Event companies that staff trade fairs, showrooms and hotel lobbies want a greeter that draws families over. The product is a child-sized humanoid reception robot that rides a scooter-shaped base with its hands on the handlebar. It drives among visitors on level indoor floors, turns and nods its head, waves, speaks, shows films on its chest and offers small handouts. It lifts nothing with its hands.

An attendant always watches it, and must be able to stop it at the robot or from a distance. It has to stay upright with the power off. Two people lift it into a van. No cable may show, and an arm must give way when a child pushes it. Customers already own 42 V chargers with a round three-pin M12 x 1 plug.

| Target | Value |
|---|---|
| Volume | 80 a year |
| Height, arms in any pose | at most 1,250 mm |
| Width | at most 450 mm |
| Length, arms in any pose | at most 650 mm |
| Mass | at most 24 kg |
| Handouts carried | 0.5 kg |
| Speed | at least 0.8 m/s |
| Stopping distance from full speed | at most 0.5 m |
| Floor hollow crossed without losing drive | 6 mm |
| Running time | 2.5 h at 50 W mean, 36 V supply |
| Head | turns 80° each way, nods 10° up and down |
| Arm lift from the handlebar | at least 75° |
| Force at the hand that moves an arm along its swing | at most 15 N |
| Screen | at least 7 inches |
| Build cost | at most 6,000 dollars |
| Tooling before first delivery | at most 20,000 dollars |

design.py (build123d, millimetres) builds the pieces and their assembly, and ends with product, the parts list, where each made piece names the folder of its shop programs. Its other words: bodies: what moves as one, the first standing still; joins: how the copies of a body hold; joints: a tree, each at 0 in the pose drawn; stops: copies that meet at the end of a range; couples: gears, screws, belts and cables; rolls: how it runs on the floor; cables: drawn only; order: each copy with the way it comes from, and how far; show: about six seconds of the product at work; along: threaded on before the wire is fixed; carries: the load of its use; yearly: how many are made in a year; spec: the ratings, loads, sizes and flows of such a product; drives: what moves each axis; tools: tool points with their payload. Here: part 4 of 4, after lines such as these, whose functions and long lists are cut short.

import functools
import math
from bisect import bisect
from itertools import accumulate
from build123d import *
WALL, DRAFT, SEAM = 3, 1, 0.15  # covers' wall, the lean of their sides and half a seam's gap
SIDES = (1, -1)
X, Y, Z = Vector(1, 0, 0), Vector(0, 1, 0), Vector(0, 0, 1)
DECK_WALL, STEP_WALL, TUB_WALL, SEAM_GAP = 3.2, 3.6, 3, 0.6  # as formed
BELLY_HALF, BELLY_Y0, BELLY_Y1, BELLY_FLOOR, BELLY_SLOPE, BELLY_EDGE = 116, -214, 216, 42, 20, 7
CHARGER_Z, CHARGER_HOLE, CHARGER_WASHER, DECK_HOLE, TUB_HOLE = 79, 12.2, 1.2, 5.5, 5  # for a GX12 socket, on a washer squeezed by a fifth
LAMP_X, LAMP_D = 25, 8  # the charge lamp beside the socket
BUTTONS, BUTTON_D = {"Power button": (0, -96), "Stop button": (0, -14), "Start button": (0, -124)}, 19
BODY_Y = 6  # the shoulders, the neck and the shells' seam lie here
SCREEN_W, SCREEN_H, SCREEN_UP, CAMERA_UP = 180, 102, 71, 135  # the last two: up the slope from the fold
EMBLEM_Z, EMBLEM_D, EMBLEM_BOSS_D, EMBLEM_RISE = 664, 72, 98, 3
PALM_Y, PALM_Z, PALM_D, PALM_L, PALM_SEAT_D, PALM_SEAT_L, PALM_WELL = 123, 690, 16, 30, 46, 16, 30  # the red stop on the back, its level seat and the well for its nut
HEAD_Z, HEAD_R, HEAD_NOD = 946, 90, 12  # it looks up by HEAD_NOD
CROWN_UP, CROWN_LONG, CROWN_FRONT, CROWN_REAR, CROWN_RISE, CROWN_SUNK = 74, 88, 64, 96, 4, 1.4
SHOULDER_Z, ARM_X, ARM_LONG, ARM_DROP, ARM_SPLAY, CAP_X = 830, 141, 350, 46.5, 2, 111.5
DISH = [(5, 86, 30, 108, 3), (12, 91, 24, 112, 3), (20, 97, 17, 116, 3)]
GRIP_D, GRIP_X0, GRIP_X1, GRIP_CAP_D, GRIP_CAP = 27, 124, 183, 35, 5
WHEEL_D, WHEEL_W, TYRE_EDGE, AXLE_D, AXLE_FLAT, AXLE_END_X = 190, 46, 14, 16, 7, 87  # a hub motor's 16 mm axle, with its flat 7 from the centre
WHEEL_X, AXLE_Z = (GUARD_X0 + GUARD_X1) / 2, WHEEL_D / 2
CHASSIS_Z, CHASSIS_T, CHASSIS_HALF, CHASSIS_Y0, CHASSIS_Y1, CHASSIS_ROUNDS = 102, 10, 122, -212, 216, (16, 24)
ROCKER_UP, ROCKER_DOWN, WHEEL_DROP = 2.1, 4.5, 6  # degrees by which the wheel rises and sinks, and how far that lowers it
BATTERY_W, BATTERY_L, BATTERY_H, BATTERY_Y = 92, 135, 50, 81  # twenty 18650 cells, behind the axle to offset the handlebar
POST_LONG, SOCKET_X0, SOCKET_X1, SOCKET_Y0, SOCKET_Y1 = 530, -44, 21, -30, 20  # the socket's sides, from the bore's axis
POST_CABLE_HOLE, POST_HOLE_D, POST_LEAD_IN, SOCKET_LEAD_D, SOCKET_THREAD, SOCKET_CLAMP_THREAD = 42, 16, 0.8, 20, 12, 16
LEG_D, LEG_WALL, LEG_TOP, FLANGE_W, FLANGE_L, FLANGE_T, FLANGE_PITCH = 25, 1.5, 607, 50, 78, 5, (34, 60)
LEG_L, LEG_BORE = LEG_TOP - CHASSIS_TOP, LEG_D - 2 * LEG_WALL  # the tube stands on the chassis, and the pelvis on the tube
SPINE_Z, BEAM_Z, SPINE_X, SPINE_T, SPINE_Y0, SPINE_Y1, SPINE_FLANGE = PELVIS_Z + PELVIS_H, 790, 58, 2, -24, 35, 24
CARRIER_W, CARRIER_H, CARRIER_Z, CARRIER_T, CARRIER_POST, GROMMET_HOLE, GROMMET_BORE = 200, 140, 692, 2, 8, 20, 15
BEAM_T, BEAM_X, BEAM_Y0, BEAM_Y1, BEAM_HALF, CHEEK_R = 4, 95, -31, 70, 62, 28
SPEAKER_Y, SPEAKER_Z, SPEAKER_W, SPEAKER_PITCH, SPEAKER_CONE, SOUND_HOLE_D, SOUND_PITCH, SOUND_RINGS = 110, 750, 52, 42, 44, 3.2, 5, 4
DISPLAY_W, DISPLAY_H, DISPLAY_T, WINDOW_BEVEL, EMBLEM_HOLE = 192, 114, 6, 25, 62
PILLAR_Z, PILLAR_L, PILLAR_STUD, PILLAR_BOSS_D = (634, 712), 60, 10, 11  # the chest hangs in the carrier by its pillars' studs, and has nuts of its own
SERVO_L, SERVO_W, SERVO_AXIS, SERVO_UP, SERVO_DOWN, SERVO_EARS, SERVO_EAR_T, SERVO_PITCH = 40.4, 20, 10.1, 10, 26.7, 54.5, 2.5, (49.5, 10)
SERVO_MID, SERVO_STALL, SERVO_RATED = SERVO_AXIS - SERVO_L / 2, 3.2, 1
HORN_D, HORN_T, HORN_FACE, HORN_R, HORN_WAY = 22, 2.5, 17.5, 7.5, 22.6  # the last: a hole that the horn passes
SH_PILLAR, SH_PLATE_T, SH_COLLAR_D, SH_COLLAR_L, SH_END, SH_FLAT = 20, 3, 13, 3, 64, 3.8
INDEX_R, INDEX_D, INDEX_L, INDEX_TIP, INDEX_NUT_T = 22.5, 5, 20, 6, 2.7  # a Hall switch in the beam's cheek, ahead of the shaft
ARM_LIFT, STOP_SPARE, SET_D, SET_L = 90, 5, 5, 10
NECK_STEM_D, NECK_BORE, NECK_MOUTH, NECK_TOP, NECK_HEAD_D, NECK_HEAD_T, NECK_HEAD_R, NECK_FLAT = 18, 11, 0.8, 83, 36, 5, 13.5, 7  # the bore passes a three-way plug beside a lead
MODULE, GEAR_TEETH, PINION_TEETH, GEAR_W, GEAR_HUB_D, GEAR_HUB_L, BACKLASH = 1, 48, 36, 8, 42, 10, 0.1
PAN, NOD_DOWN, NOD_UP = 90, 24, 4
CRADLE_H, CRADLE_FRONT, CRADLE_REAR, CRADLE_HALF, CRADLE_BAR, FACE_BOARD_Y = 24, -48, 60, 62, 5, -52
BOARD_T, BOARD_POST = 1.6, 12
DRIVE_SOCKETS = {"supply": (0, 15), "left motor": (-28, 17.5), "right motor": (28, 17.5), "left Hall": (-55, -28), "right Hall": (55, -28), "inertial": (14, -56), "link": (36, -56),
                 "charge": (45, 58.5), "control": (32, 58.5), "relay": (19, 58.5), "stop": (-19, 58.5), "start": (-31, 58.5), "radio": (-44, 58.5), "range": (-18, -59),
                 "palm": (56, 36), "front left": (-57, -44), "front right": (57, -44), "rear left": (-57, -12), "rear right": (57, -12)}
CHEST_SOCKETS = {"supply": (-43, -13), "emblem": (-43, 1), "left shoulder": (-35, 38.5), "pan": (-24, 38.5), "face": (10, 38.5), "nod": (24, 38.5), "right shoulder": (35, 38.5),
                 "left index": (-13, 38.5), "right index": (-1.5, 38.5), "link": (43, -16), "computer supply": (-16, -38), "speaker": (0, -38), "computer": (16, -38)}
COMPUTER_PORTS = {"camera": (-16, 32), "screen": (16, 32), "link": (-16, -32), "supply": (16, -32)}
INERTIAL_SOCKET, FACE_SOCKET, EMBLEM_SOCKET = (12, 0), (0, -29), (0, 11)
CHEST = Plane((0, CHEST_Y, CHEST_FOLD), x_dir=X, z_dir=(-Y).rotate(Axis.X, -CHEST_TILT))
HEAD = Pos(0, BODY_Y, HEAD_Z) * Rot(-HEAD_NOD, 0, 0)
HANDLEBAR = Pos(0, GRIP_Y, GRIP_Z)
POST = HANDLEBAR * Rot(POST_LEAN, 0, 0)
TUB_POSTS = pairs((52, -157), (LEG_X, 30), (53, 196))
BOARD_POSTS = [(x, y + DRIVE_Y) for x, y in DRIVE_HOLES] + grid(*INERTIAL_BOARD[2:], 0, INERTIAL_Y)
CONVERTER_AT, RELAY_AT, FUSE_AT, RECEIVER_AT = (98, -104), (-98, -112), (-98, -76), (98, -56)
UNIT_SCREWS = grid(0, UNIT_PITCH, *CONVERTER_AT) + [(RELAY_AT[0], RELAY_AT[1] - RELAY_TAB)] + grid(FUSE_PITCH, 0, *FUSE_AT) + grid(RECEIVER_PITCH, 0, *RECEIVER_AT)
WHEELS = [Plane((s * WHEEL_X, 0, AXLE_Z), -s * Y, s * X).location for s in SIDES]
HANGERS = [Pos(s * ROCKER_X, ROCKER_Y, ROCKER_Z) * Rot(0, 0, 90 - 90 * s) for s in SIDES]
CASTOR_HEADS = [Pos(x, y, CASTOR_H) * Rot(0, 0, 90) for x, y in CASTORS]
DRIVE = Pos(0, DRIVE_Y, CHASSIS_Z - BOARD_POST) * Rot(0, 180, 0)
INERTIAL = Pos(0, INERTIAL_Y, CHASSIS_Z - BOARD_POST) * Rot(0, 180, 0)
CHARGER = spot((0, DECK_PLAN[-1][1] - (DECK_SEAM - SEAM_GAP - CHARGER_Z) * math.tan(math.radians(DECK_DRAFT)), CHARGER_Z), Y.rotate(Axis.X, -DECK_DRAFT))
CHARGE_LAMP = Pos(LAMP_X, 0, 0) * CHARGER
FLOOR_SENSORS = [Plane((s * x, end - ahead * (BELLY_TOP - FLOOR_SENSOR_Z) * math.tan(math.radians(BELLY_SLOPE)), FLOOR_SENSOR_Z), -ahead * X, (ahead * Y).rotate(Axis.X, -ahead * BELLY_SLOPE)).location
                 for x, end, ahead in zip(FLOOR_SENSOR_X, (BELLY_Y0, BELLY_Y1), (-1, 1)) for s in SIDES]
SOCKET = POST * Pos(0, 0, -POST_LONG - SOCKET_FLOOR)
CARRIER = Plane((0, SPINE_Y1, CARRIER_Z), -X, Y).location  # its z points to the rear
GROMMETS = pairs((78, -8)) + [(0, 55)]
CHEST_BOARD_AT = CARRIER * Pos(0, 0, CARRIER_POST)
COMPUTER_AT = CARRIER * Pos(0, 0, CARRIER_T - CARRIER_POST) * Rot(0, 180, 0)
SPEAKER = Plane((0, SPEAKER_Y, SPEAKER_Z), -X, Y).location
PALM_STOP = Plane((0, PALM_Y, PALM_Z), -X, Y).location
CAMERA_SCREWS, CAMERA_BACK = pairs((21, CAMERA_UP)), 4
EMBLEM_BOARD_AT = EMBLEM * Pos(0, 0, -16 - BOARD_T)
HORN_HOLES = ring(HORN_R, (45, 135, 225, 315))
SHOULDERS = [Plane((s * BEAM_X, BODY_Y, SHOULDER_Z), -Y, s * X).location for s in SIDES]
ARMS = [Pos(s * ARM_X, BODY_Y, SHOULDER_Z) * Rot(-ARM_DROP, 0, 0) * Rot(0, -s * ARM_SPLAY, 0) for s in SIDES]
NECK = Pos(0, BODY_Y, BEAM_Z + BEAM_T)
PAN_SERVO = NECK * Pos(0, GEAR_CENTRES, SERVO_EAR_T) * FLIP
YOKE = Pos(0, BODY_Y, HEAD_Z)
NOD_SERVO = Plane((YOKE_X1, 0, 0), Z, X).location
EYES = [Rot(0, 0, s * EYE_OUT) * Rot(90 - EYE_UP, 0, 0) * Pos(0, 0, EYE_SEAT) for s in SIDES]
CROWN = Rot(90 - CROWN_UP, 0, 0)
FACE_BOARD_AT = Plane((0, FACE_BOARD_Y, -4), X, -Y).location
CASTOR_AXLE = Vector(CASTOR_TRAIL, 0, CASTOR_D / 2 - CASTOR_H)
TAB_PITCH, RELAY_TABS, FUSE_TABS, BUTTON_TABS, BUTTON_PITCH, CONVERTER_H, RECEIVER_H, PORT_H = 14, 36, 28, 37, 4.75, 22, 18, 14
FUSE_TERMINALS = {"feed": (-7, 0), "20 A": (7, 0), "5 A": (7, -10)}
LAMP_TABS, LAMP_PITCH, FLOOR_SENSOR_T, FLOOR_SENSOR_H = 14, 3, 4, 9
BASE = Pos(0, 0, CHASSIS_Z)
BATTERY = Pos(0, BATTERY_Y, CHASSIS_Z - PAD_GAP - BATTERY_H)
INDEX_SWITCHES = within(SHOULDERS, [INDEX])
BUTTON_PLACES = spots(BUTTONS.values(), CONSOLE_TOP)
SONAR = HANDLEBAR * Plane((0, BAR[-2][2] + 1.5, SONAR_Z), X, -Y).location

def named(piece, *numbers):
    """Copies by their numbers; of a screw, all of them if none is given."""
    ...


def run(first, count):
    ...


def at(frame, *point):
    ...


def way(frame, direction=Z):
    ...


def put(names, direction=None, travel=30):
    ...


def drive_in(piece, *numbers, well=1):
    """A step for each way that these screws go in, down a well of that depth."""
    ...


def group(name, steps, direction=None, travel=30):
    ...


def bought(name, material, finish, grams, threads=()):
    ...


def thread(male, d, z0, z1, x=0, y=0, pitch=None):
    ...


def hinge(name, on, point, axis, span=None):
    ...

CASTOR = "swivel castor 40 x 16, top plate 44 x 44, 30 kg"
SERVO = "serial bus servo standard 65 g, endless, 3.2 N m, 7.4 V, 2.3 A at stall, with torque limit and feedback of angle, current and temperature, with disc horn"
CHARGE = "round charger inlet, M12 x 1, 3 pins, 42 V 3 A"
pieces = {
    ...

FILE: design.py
    "Castor head": bought(CASTOR, "zinc steel", "zinc steel", 44),
    "Castor fork": bought(CASTOR, "zinc steel", "zinc steel", 32),
    "Castor wheel": bought(CASTOR, "rubber", "black rubber", 22),
    "Rocker pin": bought("shoulder screw 8 x 30, M6, ISO 7379, 12.9", "alloy steel, 12.9", "blackened steel", 19, [thread(True, 6, -2.6, -11)]),
    "Rocker bush": bought("flanged plain bush 8 x 10 x 7.5, ISO 3547, PTFE on steel", "PTFE-lined steel", "steel", 2.3),
    "Rocker buffer": bought("self-adhesive rubber foot 20 x 10", "rubber", "black rubber", 3),
    "Servo case": bought(SERVO, "pa6, glass-filled", "black plastic", 62),
    "Servo output": bought(SERVO, "aluminium", "red anodised aluminium", 5, [thread(False, 2.5, HORN_FACE, HORN_FACE - HORN_T, x, y) for x, y in HORN_HOLES]),
    "Battery": bought("lithium-ion battery pack 36 V 4.4 Ah, 10S2P 18650, with protection board and thermistor", "cells in shrink sleeve", "#2a62c9 plastic", 1200),
    "Converter": bought("DC-DC converter module 36 V to 12 V, 8 A, potted", "aluminium", "aluminium", 90),
    "Relay": bought("power relay, 12 V 1.8 W coil, 40 A contact for 48 V DC", "pa6", "black plastic", 36),
    "Fuse holder": bought("two-way blade fuse holder with 58 V fuses of 20 A and 5 A", "pa6", "black plastic", 26),
    **{name: bought(f"panel push button 19 mm, {'momentary' if name == 'Start button' else 'latching'}, flush, 5 A", "stainless steel 304", "stainless steel", 25, [thread(True, BUTTON_D, 0, -16, pitch=1)]) for name in BUTTONS},
    "Button nut": bought("panel nut M19 x 1", "brass", "nickel", 4.2, [thread(False, BUTTON_D, -WALL, -WALL - 3, pitch=1)]),
    "Stop receiver": bought("receiver of a radio emergency stop, 12 V 0.5 W, with a 2 A contact that opens at the hand-held button or when its signal is lost", "ABS", "grey plastic", 20),
    "Charge socket": bought(CHARGE, "zinc", "nickel", 6, [thread(True, 12, -TUB_WALL, 9.4 - TUB_WALL, pitch=1)]),
    "Charge socket washer": bought("rubber sealing washer 12 x 16 x 1.5", "rubber", "black rubber", 0.2),
    "Charge socket nut": bought("panel nut M12 x 1", "brass", "nickel", 1, [thread(False, 12, 0, 2, pitch=1)]),
    "Charge lamp": bought("panel indicator lamp 8 mm, LED with resistor, 48 V 0.1 W", "brass", "nickel", 3, [thread(True, LAMP_D, 0, -10, pitch=0.75)]),
    "Charge lamp nut": bought("panel nut M8 x 0.75", "brass", "nickel", 0.6, [thread(False, LAMP_D, -TUB_WALL, -TUB_WALL - 2, pitch=0.75)]),
    "Floor sensor": bought("time-of-flight sensor module for obstacles and floor edges, 8 x 8 zones over 45 deg, 2 m, serial output, 5 V 0.2 W", "ABS", "black plastic", 1.5),
    "Index switch": bought("Hall proximity switch M5 x 20, open collector, operates at 5 mT, 5 V 0.05 W", "brass", "nickel", 2.5, [thread(True, INDEX_D, INDEX_TIP, INDEX_TIP - INDEX_L)]),
    "Index nut": bought("thin hexagon nut M5, ISO 4035", "steel", "zinc steel", 0.8, [thread(False, INDEX_D, -BEAM_T, -BEAM_T - INDEX_NUT_T)]),
    "Index magnet": {"bought": "MAGNET 8x3"},
    "Display": bought("8 inch touch screen module, 5 V 3 W", "glass", "#7cc4f2 plastic", 230),
    "Camera": bought("USB camera module with two microphones, 5 V 0.5 W", "FR4", "black plastic", 4),
    "Computer": bought("single-board media computer with radio and amplifier, 12 V 8 W", "FR4", "green", 95),
    "Speaker": bought("square-framed 2 inch speaker, 4 ohm 5 W", "zinc steel", "zinc steel", 105),
    "Palm stop": bought("emergency stop button for a 16 mm hole, red 40 mm mushroom head, latching, 2 A contact that is forced open", "pa6", "#c8161d plastic", 30, [thread(True, PALM_D, 0, -12, pitch=1)]),
    "Palm stop nut": bought("panel nut M16 x 1", "brass", "nickel", 3.7, [thread(False, PALM_D, -WALL, -WALL - 3, pitch=1)]),
    "Range sensor": bought("ultrasonic range sensor module, 5 V 0.1 W", "FR4", "black plastic", 9),
    "Board post": bought("brass board pillar M3, 12 long, with a 6 mm stud", "brass", "brass", 2.7, [thread(True, 3, -0.75, -6), thread(False, 3, BOARD_POST, BOARD_POST - 6)]),
    "Cover post": bought("male-female hexagon standoff M4 x 60 + 8, 7 across flats, brass", "brass", "brass", 21, [thread(True, 4, -1, -8), thread(False, 4, CHASSIS_Z - BELLY_FLOOR, CHASSIS_Z - BELLY_FLOOR - 8)]),
    "Chest pillar": bought("brass pillar M4, 60 long, with a 10 mm stud at each end, one of them thread-forming", "brass", "brass", 23,
                           [thread(True, 4, 0, -PILLAR_STUD, pitch=-1.4), thread(True, 4, PILLAR_L + 1, PILLAR_L + PILLAR_STUD)]),
    "Chest nut": {"bought": "ISO10511 M4"},
    "Servo pillar": bought("brass pillar M4, 20 long, tapped through", "brass", "brass", 5, [thread(False, 4, 0, SH_PILLAR / 2), thread(False, 4, SH_PILLAR, SH_PILLAR / 2)]),
    "Shoulder circlip": {**bought("shaft circlip DIN 471 10 x 1, groove 9.6 x 1.1", "spring steel", "blackened spring steel", 0.43), "flexible": True},
    "Neck circlip": {**bought("shaft circlip DIN 471 15 x 1, groove 14.3 x 1.1", "spring steel", "blackened spring steel", 0.7), "flexible": True},
    "Grommet": {**bought("rubber grommet for a 20 mm hole, 20 x 15, 2 mm panel", "rubber", "black rubber", 2), "flexible": True},
    "Post grommet": {**bought("rubber cable bush for a 16 mm bore, 14 inside", "rubber", "black rubber", 0.7), "flexible": True},
    "Leg bush": {**bought("rubber cable bush for a 22 mm bore, 20 inside", "rubber", "black rubber", 1.1), "flexible": True},
    "Drive dog": bought("steel spacer sleeve M2.5 x 5, bore 2.7, outside 5", "steel", "zinc steel", 0.55),
    "Friction washer": bought("friction washer 10.2 x 18 x 1, resin-bonded clutch lining", "phenolic friction lining", "dark grey plastic", 0.33),
    "Disc spring": bought("conical spring washer 20 x 10.2 x 0.5, DIN 2093 series C, 1.15 high when free, fitted at 240 N", "spring steel 51CrV4", "blackened spring steel", 0.91),
    "Seat washer": bought("large or penny washer M6, 20 x 1.5, zinc steel", "mild steel", "zinc steel", 3.3),
    "Clutch nut": {"bought": "ISO7040 M6"},
    "Shell nut": {"bought": "CLINCH M4"},
    "Spine nut": {"bought": "CLINCH M5"},
    "Carrier nut": {"bought": "CLINCH M4"},
    "Neck nut": {"bought": "CLINCH M4"},
    "Carrier post": {"bought": "STANDOFF M3x8"},
    "Stop pin": bought("hardened dowel pin 4 m6 x 20, steel, ISO 8734", "hardened steel, 60 HRC", "ground steel", 1.97),
    "Neck dowel": bought("hardened dowel pin 4 m6 x 10, steel, ISO 8734", "hardened steel, 60 HRC", "ground steel", 0.99),
    "Pivot nut": {"bought": "ISO7040 M5"},
}

bodies = {"base": ["Chassis-1"]}
joints, joins, drives, stops = [], [], [], []
wheel_steps, leg_steps, shoulder_steps, arm_steps, castor_steps = [], [], [], [], []

for n, s, side in ((1, 1, "left"), (2, -1, "right")):
    out, Side, two, four = X * s, side.title(), run(2 * n - 1, 2), run(4 * n - 3, 4)
    fixed = [f"Hub {part}-{n}" for part in ("axle", "stator", "winding")] + named("Hub bearing inner", *two)
    rocker = f"{side} rocker"
    bodies[rocker] = [f"Rocker-{n}", f"Axle cap-{n}", f"Castor cup-{n}", f"Castor head-{n + 2}", *fixed, *named("Rocker bush", *two), *named("Rocker buffer", *two),
                      *named("Axle bolt", *four), *named("Rear castor screw", *four)]
    bodies[f"{side} wheel"] = [f"Hub {part}-{n}" for part in ("drum", "magnets", "cover", "tyre")] + named("Hub bearing outer", *two)
    bodies[f"{side} shoulder"] = [
        *[f"{part}-{n}" for part in ("Shoulder shaft", "Servo output", "Coupling disc", "Shoulder circlip", "Arm hub", "Stop pin", "Pressure washer", "Seat washer", "Clutch nut", "Index magnet", "Upper arm", "Forearm", "Hand", "Elbow screw")],
        *[f"{part}-{k}" for part in ("Shoulder bearing inner", "Drive dog", "Shoulder horn screw", "Friction washer", "Disc spring", "Hub screw", "Cap screw", "Wrist screw") for k in two], f"{Side} shoulder cap-1"]
    joints += [{**hinge(rocker, "base", HANGERS[n - 1].position, X, [-ROCKER_UP, ROCKER_DOWN]), "holds_by": "load"},  # the floor sets it
               hinge(f"{side} wheel", rocker, WHEELS[n - 1].position, X), hinge(f"{side} shoulder", "base", SHOULDERS[n - 1].position, -X, [0, ARM_LIFT])]
    stops += [{"joint": rocker, "at": end, "between": [buffer, "Chassis-1"]} for end, buffer in zip((-ROCKER_UP, ROCKER_DOWN), named("Rocker buffer", *two))]
    drives += [{"joint": f"{side} wheel", "by": [f"Hub stator-{n}", f"Hub magnets-{n}"], "rated": 5, "peak": 12, "speed": 600, "brake": False},
               {"joint": f"{side} shoulder", "by": [f"Servo case-{n}", f"Servo output-{n}"], "rated": SERVO_RATED, "peak": SERVO_STALL, "speed": 60, "brake": False}]
    joins += [[f"Hub axle-{n}", f"Axle cap-{n}", "clamp"], [f"Leg tube-{n}", f"Leg flange-{n}", "weld"], [f"Leg tube-{n}", "Pelvis-1", "clamp"],  # TIG fillet welds
              [f"Leg bush-{n}", f"Leg tube-{n}", "press"], [f"Index magnet-{n}", f"{Side} shoulder cap-1", "glue"],
              *[[f"Rocker bush-{k}", f"Rocker-{n}", "press"] for k in two], *[[f"Rocker buffer-{k}", f"Rocker-{n}", "glue"] for k in two],
              [f"{Side} foot-1", f"{Side} shin-1", "glue"], [f"{Side} shin-1", f"{Side} thigh-1", "glue"], [f"Grip-{n}", "Cross tube-1", "glue"],
              [f"Eye lens-{n}", "Face shell-1", "glue"], [f"Ear ring-{n}", "Skull shell-1", "glue"], [f"Stop pin-{n}", f"Arm hub-{n}", "press"],
              # The bearings are push fits, h6 in H7, shut in by lip, beam, collar and circlip
              *[[f"Shoulder bearing inner-{k}", f"Shoulder shaft-{n}", "press"] for k in two], *[[f"Shoulder bearing outer-{k}", f"Shoulder housing-{n}", "press"] for k in two],
              *[[f"Spine nut-{k}", f"Spine-{n}", "press"] for k in four], *[[f"Carrier nut-{k}", f"Spine-{n}", "press"] for k in two],
              [f"Neck bearing inner-{n}", "Neck shaft-1", "press"], [f"Neck bearing outer-{n}", "Neck housing-1", "press"]]
    bearing = lambda k: [f"Shoulder bearing inner-{k}", f"Shoulder bearing outer-{k}"]
    wheel_steps += [
        *group(f"{side} wheel unit", [
            put(f"Rocker-{n}"), put(f"Rocker bush-{2 * n - 1}", out, 8), put(f"Rocker bush-{2 * n}", -out, 8), put(named("Rocker buffer", *two), Z, 10),
            put(fixed + bodies[f"{side} wheel"], Z), put(f"Axle cap-{n}", Z), *drive_in("Axle bolt", *four)], -Z, 130),
        put(f"Rocker pin-{n}", -out, 42)]
    leg_steps += [*group(f"{side} leg frame", [put(f"Leg flange-{n}"), put(f"Leg tube-{n}", Z, 10)], Z), *drive_in("Leg bolt", *four),
                  *group(f"{side} leg", [put(f"{Side} foot-1"), put(f"{Side} shin-1", Z, 10), put(f"{Side} thigh-1", Z, 10)], Z, LEG_L + 5)]
    shoulder_steps += [
        put(f"Index switch-{n}", -out, 15), put(f"Index nut-{n}", -out, 10),
        {"group": f"{side} hub", "steps": [put(f"Arm hub-{n}"), put(f"Stop pin-{n}", -out, 17)]},
        *group(f"{side} shoulder drive", [
            put(f"Servo plate-{n}"), put([f"Servo case-{n}", f"Servo output-{n}"], -out, 20), *drive_in("Servo screw", *four), put(named("Drive dog", *two), out, 10),
            *drive_in("Shoulder horn screw", *two), put(f"Coupling disc-{n}", out, 10), put(named("Servo pillar", *four), out, 10), *drive_in("Servo plate screw", *four)], Z, 70),
        # Here and in the neck the shaft goes into the first bearing while a tube backs its inner ring; a flat sleeve then pushes the second home by both rings.
        *group(f"{side} shoulder bearings", [
            put(f"Shoulder housing-{n}"), put(bearing(2 * n), -out, 35), put(f"Shoulder shaft-{n}", out, 50), put(f"Shoulder spacer-{n}", -out, 35), put(bearing(2 * n - 1), -out),
            put(f"Shoulder circlip-{n}", -out, 12)], out, 15),
        *drive_in("Shoulder screw", *four),
        *[put(name, out, 35) for name in (f"Friction washer-{2 * n - 1}", f"@{side} hub", f"Friction washer-{2 * n}", f"Pressure washer-{n}", *named("Disc spring", *two),
                                          f"Seat washer-{n}", f"Clutch nut-{n}")]]
    down = way(ARMS[n - 1], -Z)
    arm_steps += [
        {"group": f"{side} forearm", "steps": [put(f"Forearm-{n}"), put(f"Hand-{n}", down, 10), *drive_in("Wrist screw", *two)]},
        *group(f"{side} arm", [
            put(f"{Side} shoulder cap-1"), put(f"Index magnet-{n}", -out, 5), put(f"Upper arm-{n}", down, 10), *drive_in("Cap screw", *two),
            put(f"@{side} forearm", down, 20), *drive_in("Elbow screw", n)], out, 75),
        *drive_in("Hub screw", *two, well=35), put(f"Grip-{n}", out, 65)]

for n, head in enumerate(CASTOR_HEADS, 1):
    carrier, mount, screw = ("base", "Castor housing", "Castor screw") if n < 3 else (f"{('left', 'right')[n - 3]} rocker", "Castor cup", "Rear castor screw")
    k = 2 - n % 2
    bodies[f"castor {n}"], bodies[f"castor wheel {n}"] = [f"Castor fork-{n}"], [f"Castor wheel-{n}"]
    joints += [hinge(f"castor {n}", carrier, head.position, Z), hinge(f"castor wheel {n}", f"castor {n}", at(head, *CASTOR_AXLE), way(head, Y))]
    castor_steps += [put(f"{mount}-{k}", -Z, 65), put([f"Castor {part}-{n}" for part in ("head", "fork", "wheel")], -Z, 35), *drive_in(screw, *run(4 * k - 3, 4))]

bodies["head pan"] = ["Neck shaft-1", "Neck circlip-1", "Neck gear-1", "Stop pin-3", "Gear set screw-1", "Nod yoke-1", "Servo case-4", "Pivot bearing inner-1", "Pivot screw-1", "Pivot nut-1",
                      *named("Neck bearing inner", 1, 2), *named("Yoke screw"), *named("Nod servo screw")]
bodies["pan pinion"] = ["Neck pinion-1", "Servo output-3", *named("Pinion screw")]
bodies["head nod"] = ["Head cradle-1", "Servo output-4", "Pivot bearing outer-1", "Face board-1", "Face shell-1", "Skull shell-1", "Crown-1",
                      *named("Eye lens", 1, 2), *named("Ear ring", 1, 2), *named("Nod horn screw"), *named("Face board screw"), *named("Head screw")]
PAN_RATIO = GEAR_TEETH / PINION_TEETH
joints += [hinge("head pan", "base", NECK.position, Z, [-PAN, PAN]), hinge("pan pinion", "base", PAN_SERVO.position, Z), hinge("head nod", "head pan", HEAD.position, X, [-NOD_UP, NOD_DOWN])]
drives += [{"joint": "head pan", "by": ["Servo case-3", "Servo output-3"], "rated": round(0.9 * PAN_RATIO * SERVO_RATED, 1), "peak": round(0.9 * PAN_RATIO * SERVO_STALL, 1), "speed": 90, "brake": False},
           {"joint": "head nod", "by": ["Servo case-4", "Servo output-4"], "rated": SERVO_RATED, "peak": SERVO_STALL, "speed": 60, "brake": False}]
joins += [["Post-1", "Bar plate-1", "weld"], ["Cross tube-1", "Bar plate-1", "weld"], ["Post-1", "Post socket-1", "clamp"],  # TIG welds
          ["Range sensor-1", "Handlebar shell-1", "glue"], ["Emblem-1", "Chest shell-1", "glue"], ["Crown-1", "Skull shell-1", "glue"], ["Collar-1", "Back shell-1", "glue"], ["Battery pad-1", "Chassis-1", "glue"],
          ["Stop pin-3", "Neck gear-1", "press"], ["Pivot bearing outer-1", "Head cradle-1", "glue"], ["Post grommet-1", "Post-1", "press"],
          *[[name, "Bottom cover-1", "glue"] for name in named("Floor sensor", *run(1, 4))],
          *[[name, "Battery holder-1", "glue"] for name in named("Battery liner", *run(1, 4)) + named("Battery end liner", 1, 2)],
          *[[name, "Neck housing-1", "press"] for name in named("Neck dowel", 1, 2)], *[[name, "Board carrier-1", "press"] for name in named("Shell nut", *run(1, 4))],
          *[[name, "Shoulder beam-1", "press"] for name in named("Neck nut", *run(1, 4))], *[[name, "Board carrier-1", "press"] for name in named("Carrier post", *run(1, 8))]]

UP_POST, BEHIND_SCREEN, GAZE = Vector(way(POST)), -CHEST.z_dir, Vector(way(HEAD, -Y))
neck_bearing = lambda k: [f"Neck bearing inner-{k}", f"Neck bearing outer-{k}"]
spine = lambda n, s: {"group": f"spine {n}", "steps": [
    put(f"Spine-{n}"), put(named("Spine nut", 4 * n - 3, 4 * n - 2), -Z * s, 5), put(named("Spine nut", 4 * n - 1, 4 * n), Z * s, 5), put(named("Carrier nut", 2 * n - 1, 2 * n), -Y, 5)]}
order = [
    put("Chassis-1"), put("Post socket-1", -Z), *drive_in("Socket screw"), put(named("Rocker hanger", 1, 2), -Z), *drive_in("Hanger screw"),
    *wheel_steps, put(named("Wheel guard", 1, 2), Z, 140), put(named("Wheel box", 1, 2), -Z, 115), *drive_in("Guard screw"), put("Deck-1", Z, 140),
    *group("console", [put("Console-1"), put([f"{name}-1" for name in BUTTONS], Z, 40), put(named("Button nut", 1, 2, 3), -Z, 35)], Z),
    *leg_steps, *drive_in("Deck screw"),
    put(named("Board post", *run(1, len(BOARD_POSTS))), -Z, 10), put(["Drive board-1", "Inertial board-1"], -Z, 60), *drive_in("Base board screw"),
    put(["Converter-1", "Relay-1", "Fuse holder-1", "Stop receiver-1", "Battery pad-1"], -Z, 60), put("Battery-1", -Z, 60),
    *group("holder", [put("Battery holder-1"), put(named("Battery liner", *run(1, 4)) + named("Battery end liner", 1, 2), Z, 60)], -Z, 60), *drive_in("Unit screw"),
    spine(1, 1), spine(2, -1),
    *group("backbone", [put("Pelvis-1"), put("@spine 1", Z), put("@spine 2", Z), *drive_in("Pelvis screw")], Z), *drive_in("Pelvis clamp screw"), put(named("Leg bush", 1, 2), Z, 10),
    *group("beam", [put("Shoulder beam-1"), put(named("Neck nut", *run(1, 4)), -Z, 5)], Z), *drive_in("Beam screw"),
    *group("neck", [put("Neck housing-1"), put(named("Neck dowel", 1, 2), -Z, 8), put(neck_bearing(2), -Z, 40), put("Neck shaft-1", Z, 62), put("Neck spacer-1", -Z, 55), put(neck_bearing(1), -Z, 35),
                    put("Neck circlip-1", -Z)], Z, 70),
    *drive_in("Neck screw"), *group("gear", [put("Neck gear-1"), put("Stop pin-3", Z, 17)], -Z, 25), *drive_in("Gear set screw"),
    put(["Servo case-3", "Servo output-3"], Z), *drive_in("Servo screw", *run(9, 4)), put("Neck pinion-1", -Z, 12), *drive_in("Pinion screw"), *shoulder_steps,
    *group("carrier", [put("Board carrier-1"), put(named("Carrier post", *run(1, 4)), -Y, 10), put(named("Carrier post", *run(5, 4)), Y, 10), put(named("Shell nut", *run(1, 4)), -Y, 5),
                       put(named("Grommet", 1, 2, 3), Y, 10), put("Computer-1", -Y), *drive_in("Chest board screw", *run(5, 4))], Y, 40),
    *drive_in("Carrier screw"), put("Chest board-1", Y), *drive_in("Chest board screw", *run(1, 4)),
    put("Nod yoke-1", Z), *drive_in("Yoke screw"), put(["Servo case-4", "Servo output-4"], X), *drive_in("Nod servo screw"),
    *group("cradle", [put("Head cradle-1"), put(["Pivot bearing inner-1", "Pivot bearing outer-1"], X, 10), put("Face board-1", GAZE, 10), *drive_in("Face board screw")], way(HEAD), 70),
    *drive_in("Nod horn screw"), *drive_in("Pivot screw"), put("Pivot nut-1", X, 7.5),
    *group("face", [put("Face shell-1"), *[put(f"Eye lens-{n}", way(HEAD * eye), 10) for n, eye in enumerate(EYES, 1)]], GAZE, 50), *drive_in("Head screw", 1, 2),
    *group("skull", [put("Skull shell-1"), put("Crown-1", way(HEAD * CROWN), 10), put("Ear ring-1", X, 10), put("Ear ring-2", -X, 10)], -GAZE, 140), *drive_in("Head screw", 3, 4),
    *group("chest", [put("Chest shell-1"), put("Emblem-1", -Y, 10), put("Emblem board-1", Y), *drive_in("Emblem board screw"),
                     {"put": ["Display-1"], "path": [tuple(BEHIND_SCREEN * 8), [0, 120, 0]]}, *drive_in("Display screw"), put("Camera-1", BEHIND_SCREEN, 10), *drive_in("Camera screw"),
                     put(named("Chest pillar", *run(1, 4)), Y, 50)], -Y, 130),
    put(named("Chest nut", *run(1, 4)), Y, 12),
    *group("back", [put("Back shell-1"), put("Collar-1", Z), put("Speaker-1", -Y), *drive_in("Speaker screw"), put("Palm stop-1", Y, 35), put("Palm stop nut-1", -Y, 35)], Y, 100), *drive_in("Shell screw"), *drive_in("Seam screw"),
    {"group": "nose", "steps": [put("Handlebar shell-1"), put("Range sensor-1", Y, 14)]},
    *group("handlebar", [put("Post-1"), put("Bar plate-1", Z), put("Cross tube-1", Z), put("Post grommet-1", way(POST, -Y), 10), put("@nose", -UP_POST, POST_LONG + 5), put("Tray-1", Z), *drive_in("Handlebar screw")], UP_POST, 120),
    *drive_in("Post key screw"), *drive_in("Post clamp screw"), *castor_steps, *arm_steps, put(named("Cover post", *run(1, len(TUB_POSTS))), -Z, 10),
    *group("bottom", [put("Bottom cover-1"), put("Charge socket-1", way(CHARGER, -Z), 12), put("Charge socket washer-1", way(CHARGER), 10), put("Charge socket nut-1", way(CHARGER), 10),
                      put("Charge lamp-1", way(CHARGER), 16), put("Charge lamp nut-1", way(CHARGER, -Z), 12),
                      *[put(f"Floor sensor-{n}", way(place, -Z), 5) for n, place in enumerate(FLOOR_SENSORS, 1)]], -Z, 90), *drive_in("Cover screw"),
]


def cable(d, finish, *corners):
    """Straight runs between corners, each a point on the base or (body, point), with bends of three diameters and more."""
    corners = [(c[0], Vector(c[1])) if isinstance(c, tuple) and isinstance(c[0], str) else ("base", Vector(c)) for c in corners]
    ways = [(b - a).normalized() for (_, a), (_, b) in zip(corners, corners[1:])]
    through = [[corners[0][0], tuple(corners[0][1]), tuple(ways[0])]]
    for (on, corner), before, after in zip(corners[1:], ways, ways[1:]):
        short = 3.2 * d * math.tan(math.radians(before.get_angle(after)) / 2)
        through += [[on, tuple(corner - before * short), tuple(before)], [on, tuple(corner + after * short), tuple(after)]][:2 if short > 0.2 else 1]
    return {"d": d, "finish": finish, "through": through + [[corners[-1][0], tuple(corners[-1][1]), tuple(ways[-1])]]}


def level(point, z):
    return (point[0], point[1], z)


def slung(start, z, end):
    """From one terminal that points down to another."""
    return [start, level(start, z), level(end, z), end]


def plugged(socket, y):
    """The last two corners of a lead that goes into the chest board from behind."""
    x, front, z = at(CHEST_BOARD_AT, *CHEST_SOCKETS[socket], BOARD_T)
    return [(x, y, z), (x, front, z)]


def up_the_leg(x, y, grommet, socket, behind):
    """From under the chassis, up the leg tube and through the carrier; grommet: its place in the grommet's bore."""
    through = at(CARRIER, GROMMETS[x > 0][0] + grommet[0], GROMMETS[0][1] + grommet[1], 0)
    return [(x, y, LEG_TOP + 20), (through[0], y, through[2]), (through[0], behind, through[2]), *plugged(socket, behind)]


def down_the_neck(x, socket):
    z = at(CARRIER, *GROMMETS[2], 0)[2] + 5
    return [("head pan", (x, BODY_Y, NECK.position.Z + NECK_TOP - 10)), (x, BODY_Y, z), (x, BEHIND - 4, z), *plugged(socket, BEHIND - 4)]


RED, DARK, GREY = "red rubber", "black rubber", "grey rubber"
on_drive = lambda socket, along=0, up=0, across=0: at(DRIVE, DRIVE_SOCKETS[socket][0] + across, DRIVE_SOCKETS[socket][1] + along, BOARD_T + up)
from_below = lambda end, z: [level(end, z), end]
fuse = lambda tab: at(BASE * Pos(*FUSE_AT), *FUSE_TERMINALS[tab], -FUSE_TABS)
relay = lambda s, row: at(BASE * Pos(*RELAY_AT), s * TAB_PITCH / 2, row * TAB_PITCH / 2, -RELAY_TABS)
button = lambda n, s: at(BUTTON_PLACES[n], BUTTON_PITCH * s, 0, -BUTTON_TABS)
from_button = lambda n, s: [button(n, s), level(button(n, s), LOFT)]
converter = lambda x: at(BASE * Pos(*CONVERTER_AT), x, 16, -CONVERTER_H)
floor_sensor = lambda n, up: at(FLOOR_SENSORS[n], 0, FLOOR_SENSOR_H / 2 + up, -TUB_WALL - FLOOR_SENSOR_T / 2)
port = lambda name, out: at(COMPUTER_AT, *COMPUTER_PORTS[name], PORT_H + out)
from_port = lambda name: [port(name, 0), port(name, PLUG_ROOM)]
PLUS, MINUS = (at(BATTERY, x, -BATTERY_L / 2, 6 + BATTERY_H / 10) for x in (-34, 28))
LOW, LOFT, BEHIND, PLUG_ROOM = BELLY_FLOOR + 5, CHASSIS_Z - 6, 74, 45  # leads run along the belly, between boards and chassis, and behind the chest board
LANE, UNDER_SERVO = 61, SHOULDER_Z - 20  # and between the cover's posts and the castors' cups, and under the shoulders' servos

# Rails
#   36 V, 20 A: battery -> 20 A fuse -> relay contact -> drive board's bridges (2.5 mm2, XT60 with plus on its square end).
#     The bridges chop: 15 A in each motor at 1 m/s is 14 V, so the two together draw 12 A from the battery.
#   36 V, 5 A: battery -> 5 A fuse -> power button -> converter (3.6 A at most) and drive board (0.75 mm2), which makes its 12 V, 5 V and 3.3 V from it
#     and precharges the bridges' capacitors through 100 ohm. A bus that stands as high as this rail before the relay is called shows a welded contact.
#   12 V, 0.3 A, ARMED: drive board -> stop button -> palm stop -> radio stop's contact -> a latch that only the start button sets -> the relay's coil, the gate drivers,
#     the coils of both brake relays and the RUN line. The latch also drops while the charger is in, or until the controller has checked the precharge.
#   12 V, 8 A: converter -> left leg -> chest board -> computer.
#   7.4 V, 2 x 5 A: chest board -> servos, each with a shunt, and a resettable fuse against a shorted lead; both converters run only while RUN is high.
#   5 V, 0.5 A: chest board -> face board, emblem board, index switches.   5 V, 0.5 A: drive board -> Hall sensors, range sensor, floor sensors.
#   42 V, 2 A: charger inlet -> 3 A fuse and blocking diode on the drive board -> 5 A fuse -> battery; the inlet's pins, and the lamp across them, are dead without the charger.
#   The converter's minus is strapped to the chassis under one of its screws.
# Consumers
#   Hub motors (15 A peak, tripped at 20 A either way): three half bridges each on the drive board, by 18 A plugs and 3 x 1.5 mm2; their Hall sensors by five cores.
#   Without ARMED the brake relays short both motors' phases through 0.47 ohm: from 1 m/s it stands within 0.3 m. It has no parking brake.
#   Stop button, palm stop (up the right leg), start button, radio stop's receiver: drive board. The attendant carries the radio stop's mushroom button
#   Inertial board (heading and tilt): I2C to the drive board.   Drive board to chest board: serial link and RUN, up the right leg.
#   Range sensor: drive board, down the post.   Four floor sensors: drive board, by three cores each. They see from 55 ahead of the belly to level, fore and aft;
#     a foot or a missing floor in the way of travel stops the drives. The controller also holds the wheels' push to 40 N, and stops at a jolt.
#   Four servos (2.3 A at stall): chest board, by three cores each, one of them the serial bus on which they report angle, current and temperature; the nod servo's
#     goes through the neck. Each is limited to 1.2 N m, so that it yields to a hand, and is let go after 2 s at that limit. If a shunt still shows 1 A, the board cuts both servo rails.
#   Index switches: chest board. Each arm passes its switch about 15 deg above the grip, where the controller takes its angle anew, however the clutch has slipped.
#   Face lamps: chest board, through the neck.   Emblem lamps: chest board.
#   Display and camera: computer.   Speaker: the computer's amplifier, by a socket on the chest board.   There are no fans.
# On each board, sockets of one series and pin count have one pin-out, so that no lead fits where it would do harm.
# Every lead is fitted with its plugs on, and those of head, chest, back and bottom cover are 150 longer than their way. Plugs, ties and that slack aren't drawn
cables = [
    cable(3.2, RED, PLUS, (PLUS[0], -8, PLUS[2]), (-80, -50, LOW + 6), level(fuse("feed"), LOW + 3), fuse("feed")),
    cable(3.2, RED, *slung(fuse("20 A"), LOW + 4, relay(1, 1))),
    cable(3.2, RED, *slung(relay(1, -1), LOW + 4, on_drive("supply", -3.6))),
    cable(3.2, DARK, MINUS, (MINUS[0], -36, MINUS[2]), *from_below(on_drive("supply", 3.6), MINUS[2])),
    cable(2, RED, *slung(fuse("5 A"), 62, (-70, -90, LOFT)), *from_button(0, -1)[::-1]),
    cable(2, RED, *from_button(0, 1), *slung((69, -96, LOFT), 66, converter(-13))),
    cable(2, RED, fuse("5 A"), level(fuse("5 A"), 65), (-72, -60, 65), *from_below(on_drive("control", across=-2), 65)),
    cable(2, RED, *from_button(0, 1), (10, -42, LOFT), (-30, -30, LOFT), (-34, -8, LOFT), (-34, -8, 69), *from_below(on_drive("control", across=2), 69)),
    *[cable(2, finish, *slung(relay(-1, row), z, on_drive("relay", across=1.25 * row))) for row, finish, z in ((1, RED, 55), (-1, DARK, LOW - 1))],
    *[cable(1.5, GREY, *from_button(1, s), (16, -13 + s, LOFT + s), (30, -10 + 2 * s, LOFT + s), (30, -10 + 2 * s, 70), *from_below(on_drive("stop", across=1.25 * s), 70)) for s in SIDES],
    *[cable(1.5, GREY, *from_button(2, s), (40 + 2 * s, -110, LOFT + 3), (40 + 2 * s, -9, LOFT + 3), (40 + 2 * s, -9, 66), *from_below(on_drive("start", across=-1.25 * s), 66)) for s in SIDES],
    cable(3.5, GREY, *slung(at(BASE * Pos(*RECEIVER_AT), -6, -6, -RECEIVER_H), 62, on_drive("radio"))),
    cable(2, DARK, converter(-6), level(converter(-6), MINUS[2]), (MINUS[0] + 3, -20, MINUS[2]), (MINUS[0] + 3, *MINUS[1:])),
    cable(2, DARK, *slung(converter(-6), 70, (*UNIT_SCREWS[0], CHASSIS_Z - 6))),
    cable(4, DARK, at(CHARGER, 0, 0, -10 - TUB_WALL), (0, 157, CHARGER_Z + 1), (-LANE, 157, CHARGER_Z + 1), (-LANE, 30, CHARGER_Z + 1), (-47, 0, 62), *from_below(on_drive("charge"), 62)),
    *[cable(1.2, finish, at(CHARGE_LAMP, s * LAMP_PITCH / 2, 0, -LAMP_TABS), at(CHARGE_LAMP, s * LAMP_PITCH / 2, 0, -20), at(CHARGER, s * 2.3, -1.3, -20), at(CHARGER, s * 2.3, -1.3, -10 - TUB_WALL))
      for s, finish in zip(SIDES, (RED, DARK))],
    *[cable(2.4, GREY, floor_sensor(n, 0), floor_sensor(n, 13), (s * LANE, -150, 66), *from_below(on_drive(f"front {side}"), 66)) for n, s, side in ((0, 1, "left"), (1, -1, "right"))],
    *[cable(2.4, GREY, floor_sensor(n, 0), floor_sensor(n, 11), (s * LANE, BELLY_Y1 - 8, 65), (s * LANE, -30, 65), *from_below(on_drive(f"rear {side}"), 65)) for n, s, side in ((2, 1, "left"), (3, -1, "right"))],
    *[cable(5, DARK, (f"{side} rocker", (s * AXLE_END_X, 0, AXLE_Z - 1.7)), *slung((s * 66, 0, AXLE_Z - 1.7), LOW + 6, on_drive(f"{side} motor", up=10))) for s, side in zip(SIDES, ("left", "right"))],
    *[cable(3, GREY, (f"{side} rocker", (s * AXLE_END_X, 0, AXLE_Z + 2.6)), *slung((s * 58, 0, AXLE_Z + 2.6), 70, on_drive(f"{side} Hall"))) for s, side in zip(SIDES, ("left", "right"))],
    cable(3.5, GREY, *slung(at(INERTIAL, *INERTIAL_SOCKET, BOARD_T), 62, on_drive("inertial"))),
    cable(5, RED, converter(6), level(converter(6), 58), (77, -6.5, 58), *up_the_leg(77, -6.5, (0, -2), "supply", BEHIND)),
    cable(3.5, GREY, on_drive("link"), level(on_drive("link"), 59), (-80, -6.5, 59), *up_the_leg(-80, -6.5, (0, -2.5), "link", BEHIND - 6)),
    cable(2.4, GREY, on_drive("palm"), level(on_drive("palm"), 75), (-77, 6.5, 75), (-83, 6.5, CARRIER_Z + GROMMETS[0][1]), (-83, BEHIND + 5, CARRIER_Z + GROMMETS[0][1]),
          (0, BEHIND + 5, PALM_Z), at(PALM_STOP, 0, 0, -PALM_L)),
    cable(3.5, GREY, at(SONAR, 0, -9.5, -12.8), (0, SONAR.position.Y + 12.8, at(POST, 0, 0, -POST_CABLE_HOLE)[2] - 3), at(POST, 0, 0, -POST_CABLE_HOLE), at(SOCKET, 0, 0, -14),
          *from_below(on_drive("range"), LOW)),
    *[cable(2.4, GREY, at(switch, 0, 0, INDEX_TIP - INDEX_L), at(switch, 0, 0, -19), (s * 52, -26, UNDER_SERVO), (s * 52, BEHIND - 2, UNDER_SERVO), *plugged(f"{side} index", BEHIND - 2))
      for switch, s, side in zip(INDEX_SWITCHES, SIDES, ("left", "right"))],
    *[cable(3, DARK, (s * 44, BODY_Y + SERVO_L - SERVO_AXIS, SHOULDER_Z), (s * 44, BEHIND + 4, SHOULDER_Z), *plugged(f"{side} shoulder", BEHIND + 4)) for s, side in zip(SIDES, ("left", "right"))],
    cable(3, DARK, at(PAN_SERVO, SERVO_AXIS, 0, 4 - SERVO_DOWN), at(PAN_SERVO, 26, 0, 4 - SERVO_DOWN), at(PAN_SERVO, 26, -26, 4 - SERVO_DOWN), *plugged("pan", BEHIND)),
    cable(3, DARK, ("head pan", at(YOKE * NOD_SERVO, SERVO_AXIS - SERVO_L, 0, 4 - SERVO_DOWN)), *down_the_neck(2.2, "nod")),
    cable(3.5, GREY, ("head nod", at(HEAD * FACE_BOARD_AT, *FACE_SOCKET, 4)), ("head nod", at(HEAD, 0, FACE_BOARD_Y - 4, -58)), ("head nod", at(HEAD, 0, -32, -58)),
          ("head nod", at(HEAD, 0, -26, -36)), ("head pan", (-2, -14, HEAD_Z - 37)), ("head pan", (-2, BODY_Y, HEAD_Z - 42)), *down_the_neck(-2, "face")),
    cable(3.5, GREY, at(EMBLEM_BOARD_AT, *EMBLEM_SOCKET, 4), at(EMBLEM_BOARD_AT, 0, 38, 4), (0, -60, EMBLEM_Z + 38), (78, -40, CARRIER_Z + GROMMETS[0][1] + 3),
          (78, BEHIND - 8, CARRIER_Z + GROMMETS[0][1] + 3), *plugged("emblem", BEHIND - 8)),
    *[cable(3, finish, *from_port(name), level(port(name, PLUG_ROOM), SPINE_Z + 6), (port(name, 0)[0], BEHIND - 6, SPINE_Z + 6), *plugged(socket, BEHIND - 6))
      for name, finish, socket in (("supply", RED, "computer supply"), ("link", GREY, "computer"))],
    cable(4, DARK, *from_port("screen"), (16, -50, 752), at(CHEST.location, 16, SCREEN_UP - 25, -WALL - DISPLAY_T - 5)),
    cable(3, DARK, *from_port("camera"), (-16, -35, 840), at(CHEST.location, -16, CAMERA_UP, -WALL - CAMERA_BACK - 1)),
    *[cable(1.6, finish, *[(x + s, y, z) for x, y, z in plugged("speaker", BEHIND - 8)[::-1]], (s * 3, BEHIND - 8, SPEAKER_Z - 12), at(SPEAKER, -3 * s, -12, -33)) for s, finish in zip(SIDES, (RED, DARK))],
]

product = {
    "name": "Scooter-riding reception robot",
    "yearly": 80,
    "pieces": pieces,
    "bodies": bodies,
    "joins": joins,
    "joints": joints,
    "couples": [{"follows": "pan pinion", "drive": "head pan", "ratio": -PAN_RATIO, "between": ["Neck pinion-1", "Neck gear-1"]}],
    "stops": stops,
    "drives": drives,
    "tools": [{"on": "Tray-1", "at": at(HANDLEBAR, 0, 70, DISH[0][0]), "payload_kg": 0.5}, *[{"on": f"Hand-{n}", "at": at(arm, 0, 0, -ARM_LONG), "payload_kg": 0} for n, arm in enumerate(ARMS, 1)]],
    "rolls": {"along": [0, -1, 0], "wheels": [["left wheel", "Hub tyre-1"], ["right wheel", "Hub tyre-2"], *[[f"castor wheel {n}", f"Castor wheel-{n}"] for n in run(1, 4)]]},
    "carries": [{"on": ["Tray-1"], "newtons": 5}],
    "cables": cables,
    "order": order,
    "show": [
        {"light": True, "move": {"roll": 350, "head nod": HEAD_NOD}, "seconds": 1.5},
        {"move": {"head pan": -60, "right shoulder": 85}, "seconds": 1.2},
        {"move": {"head pan": 60, "right shoulder": 30, "left shoulder": 85}, "seconds": 1.4},
        {"move": {"head pan": 0, "head nod": NOD_DOWN, "right shoulder": 0, "left shoulder": 0}, "seconds": 1.4},
        {"move": {"roll": 0, "head nod": 0}, "seconds": 1.3},
    ],
    "spec": {"size": [2 * (GRIP_X1 + GRIP_CAP), None, HEAD_Z + HEAD_R + CROWN_RISE], "grams": 21000, "volts": 36, "watts": 50, "run_hours": 2.5},
}
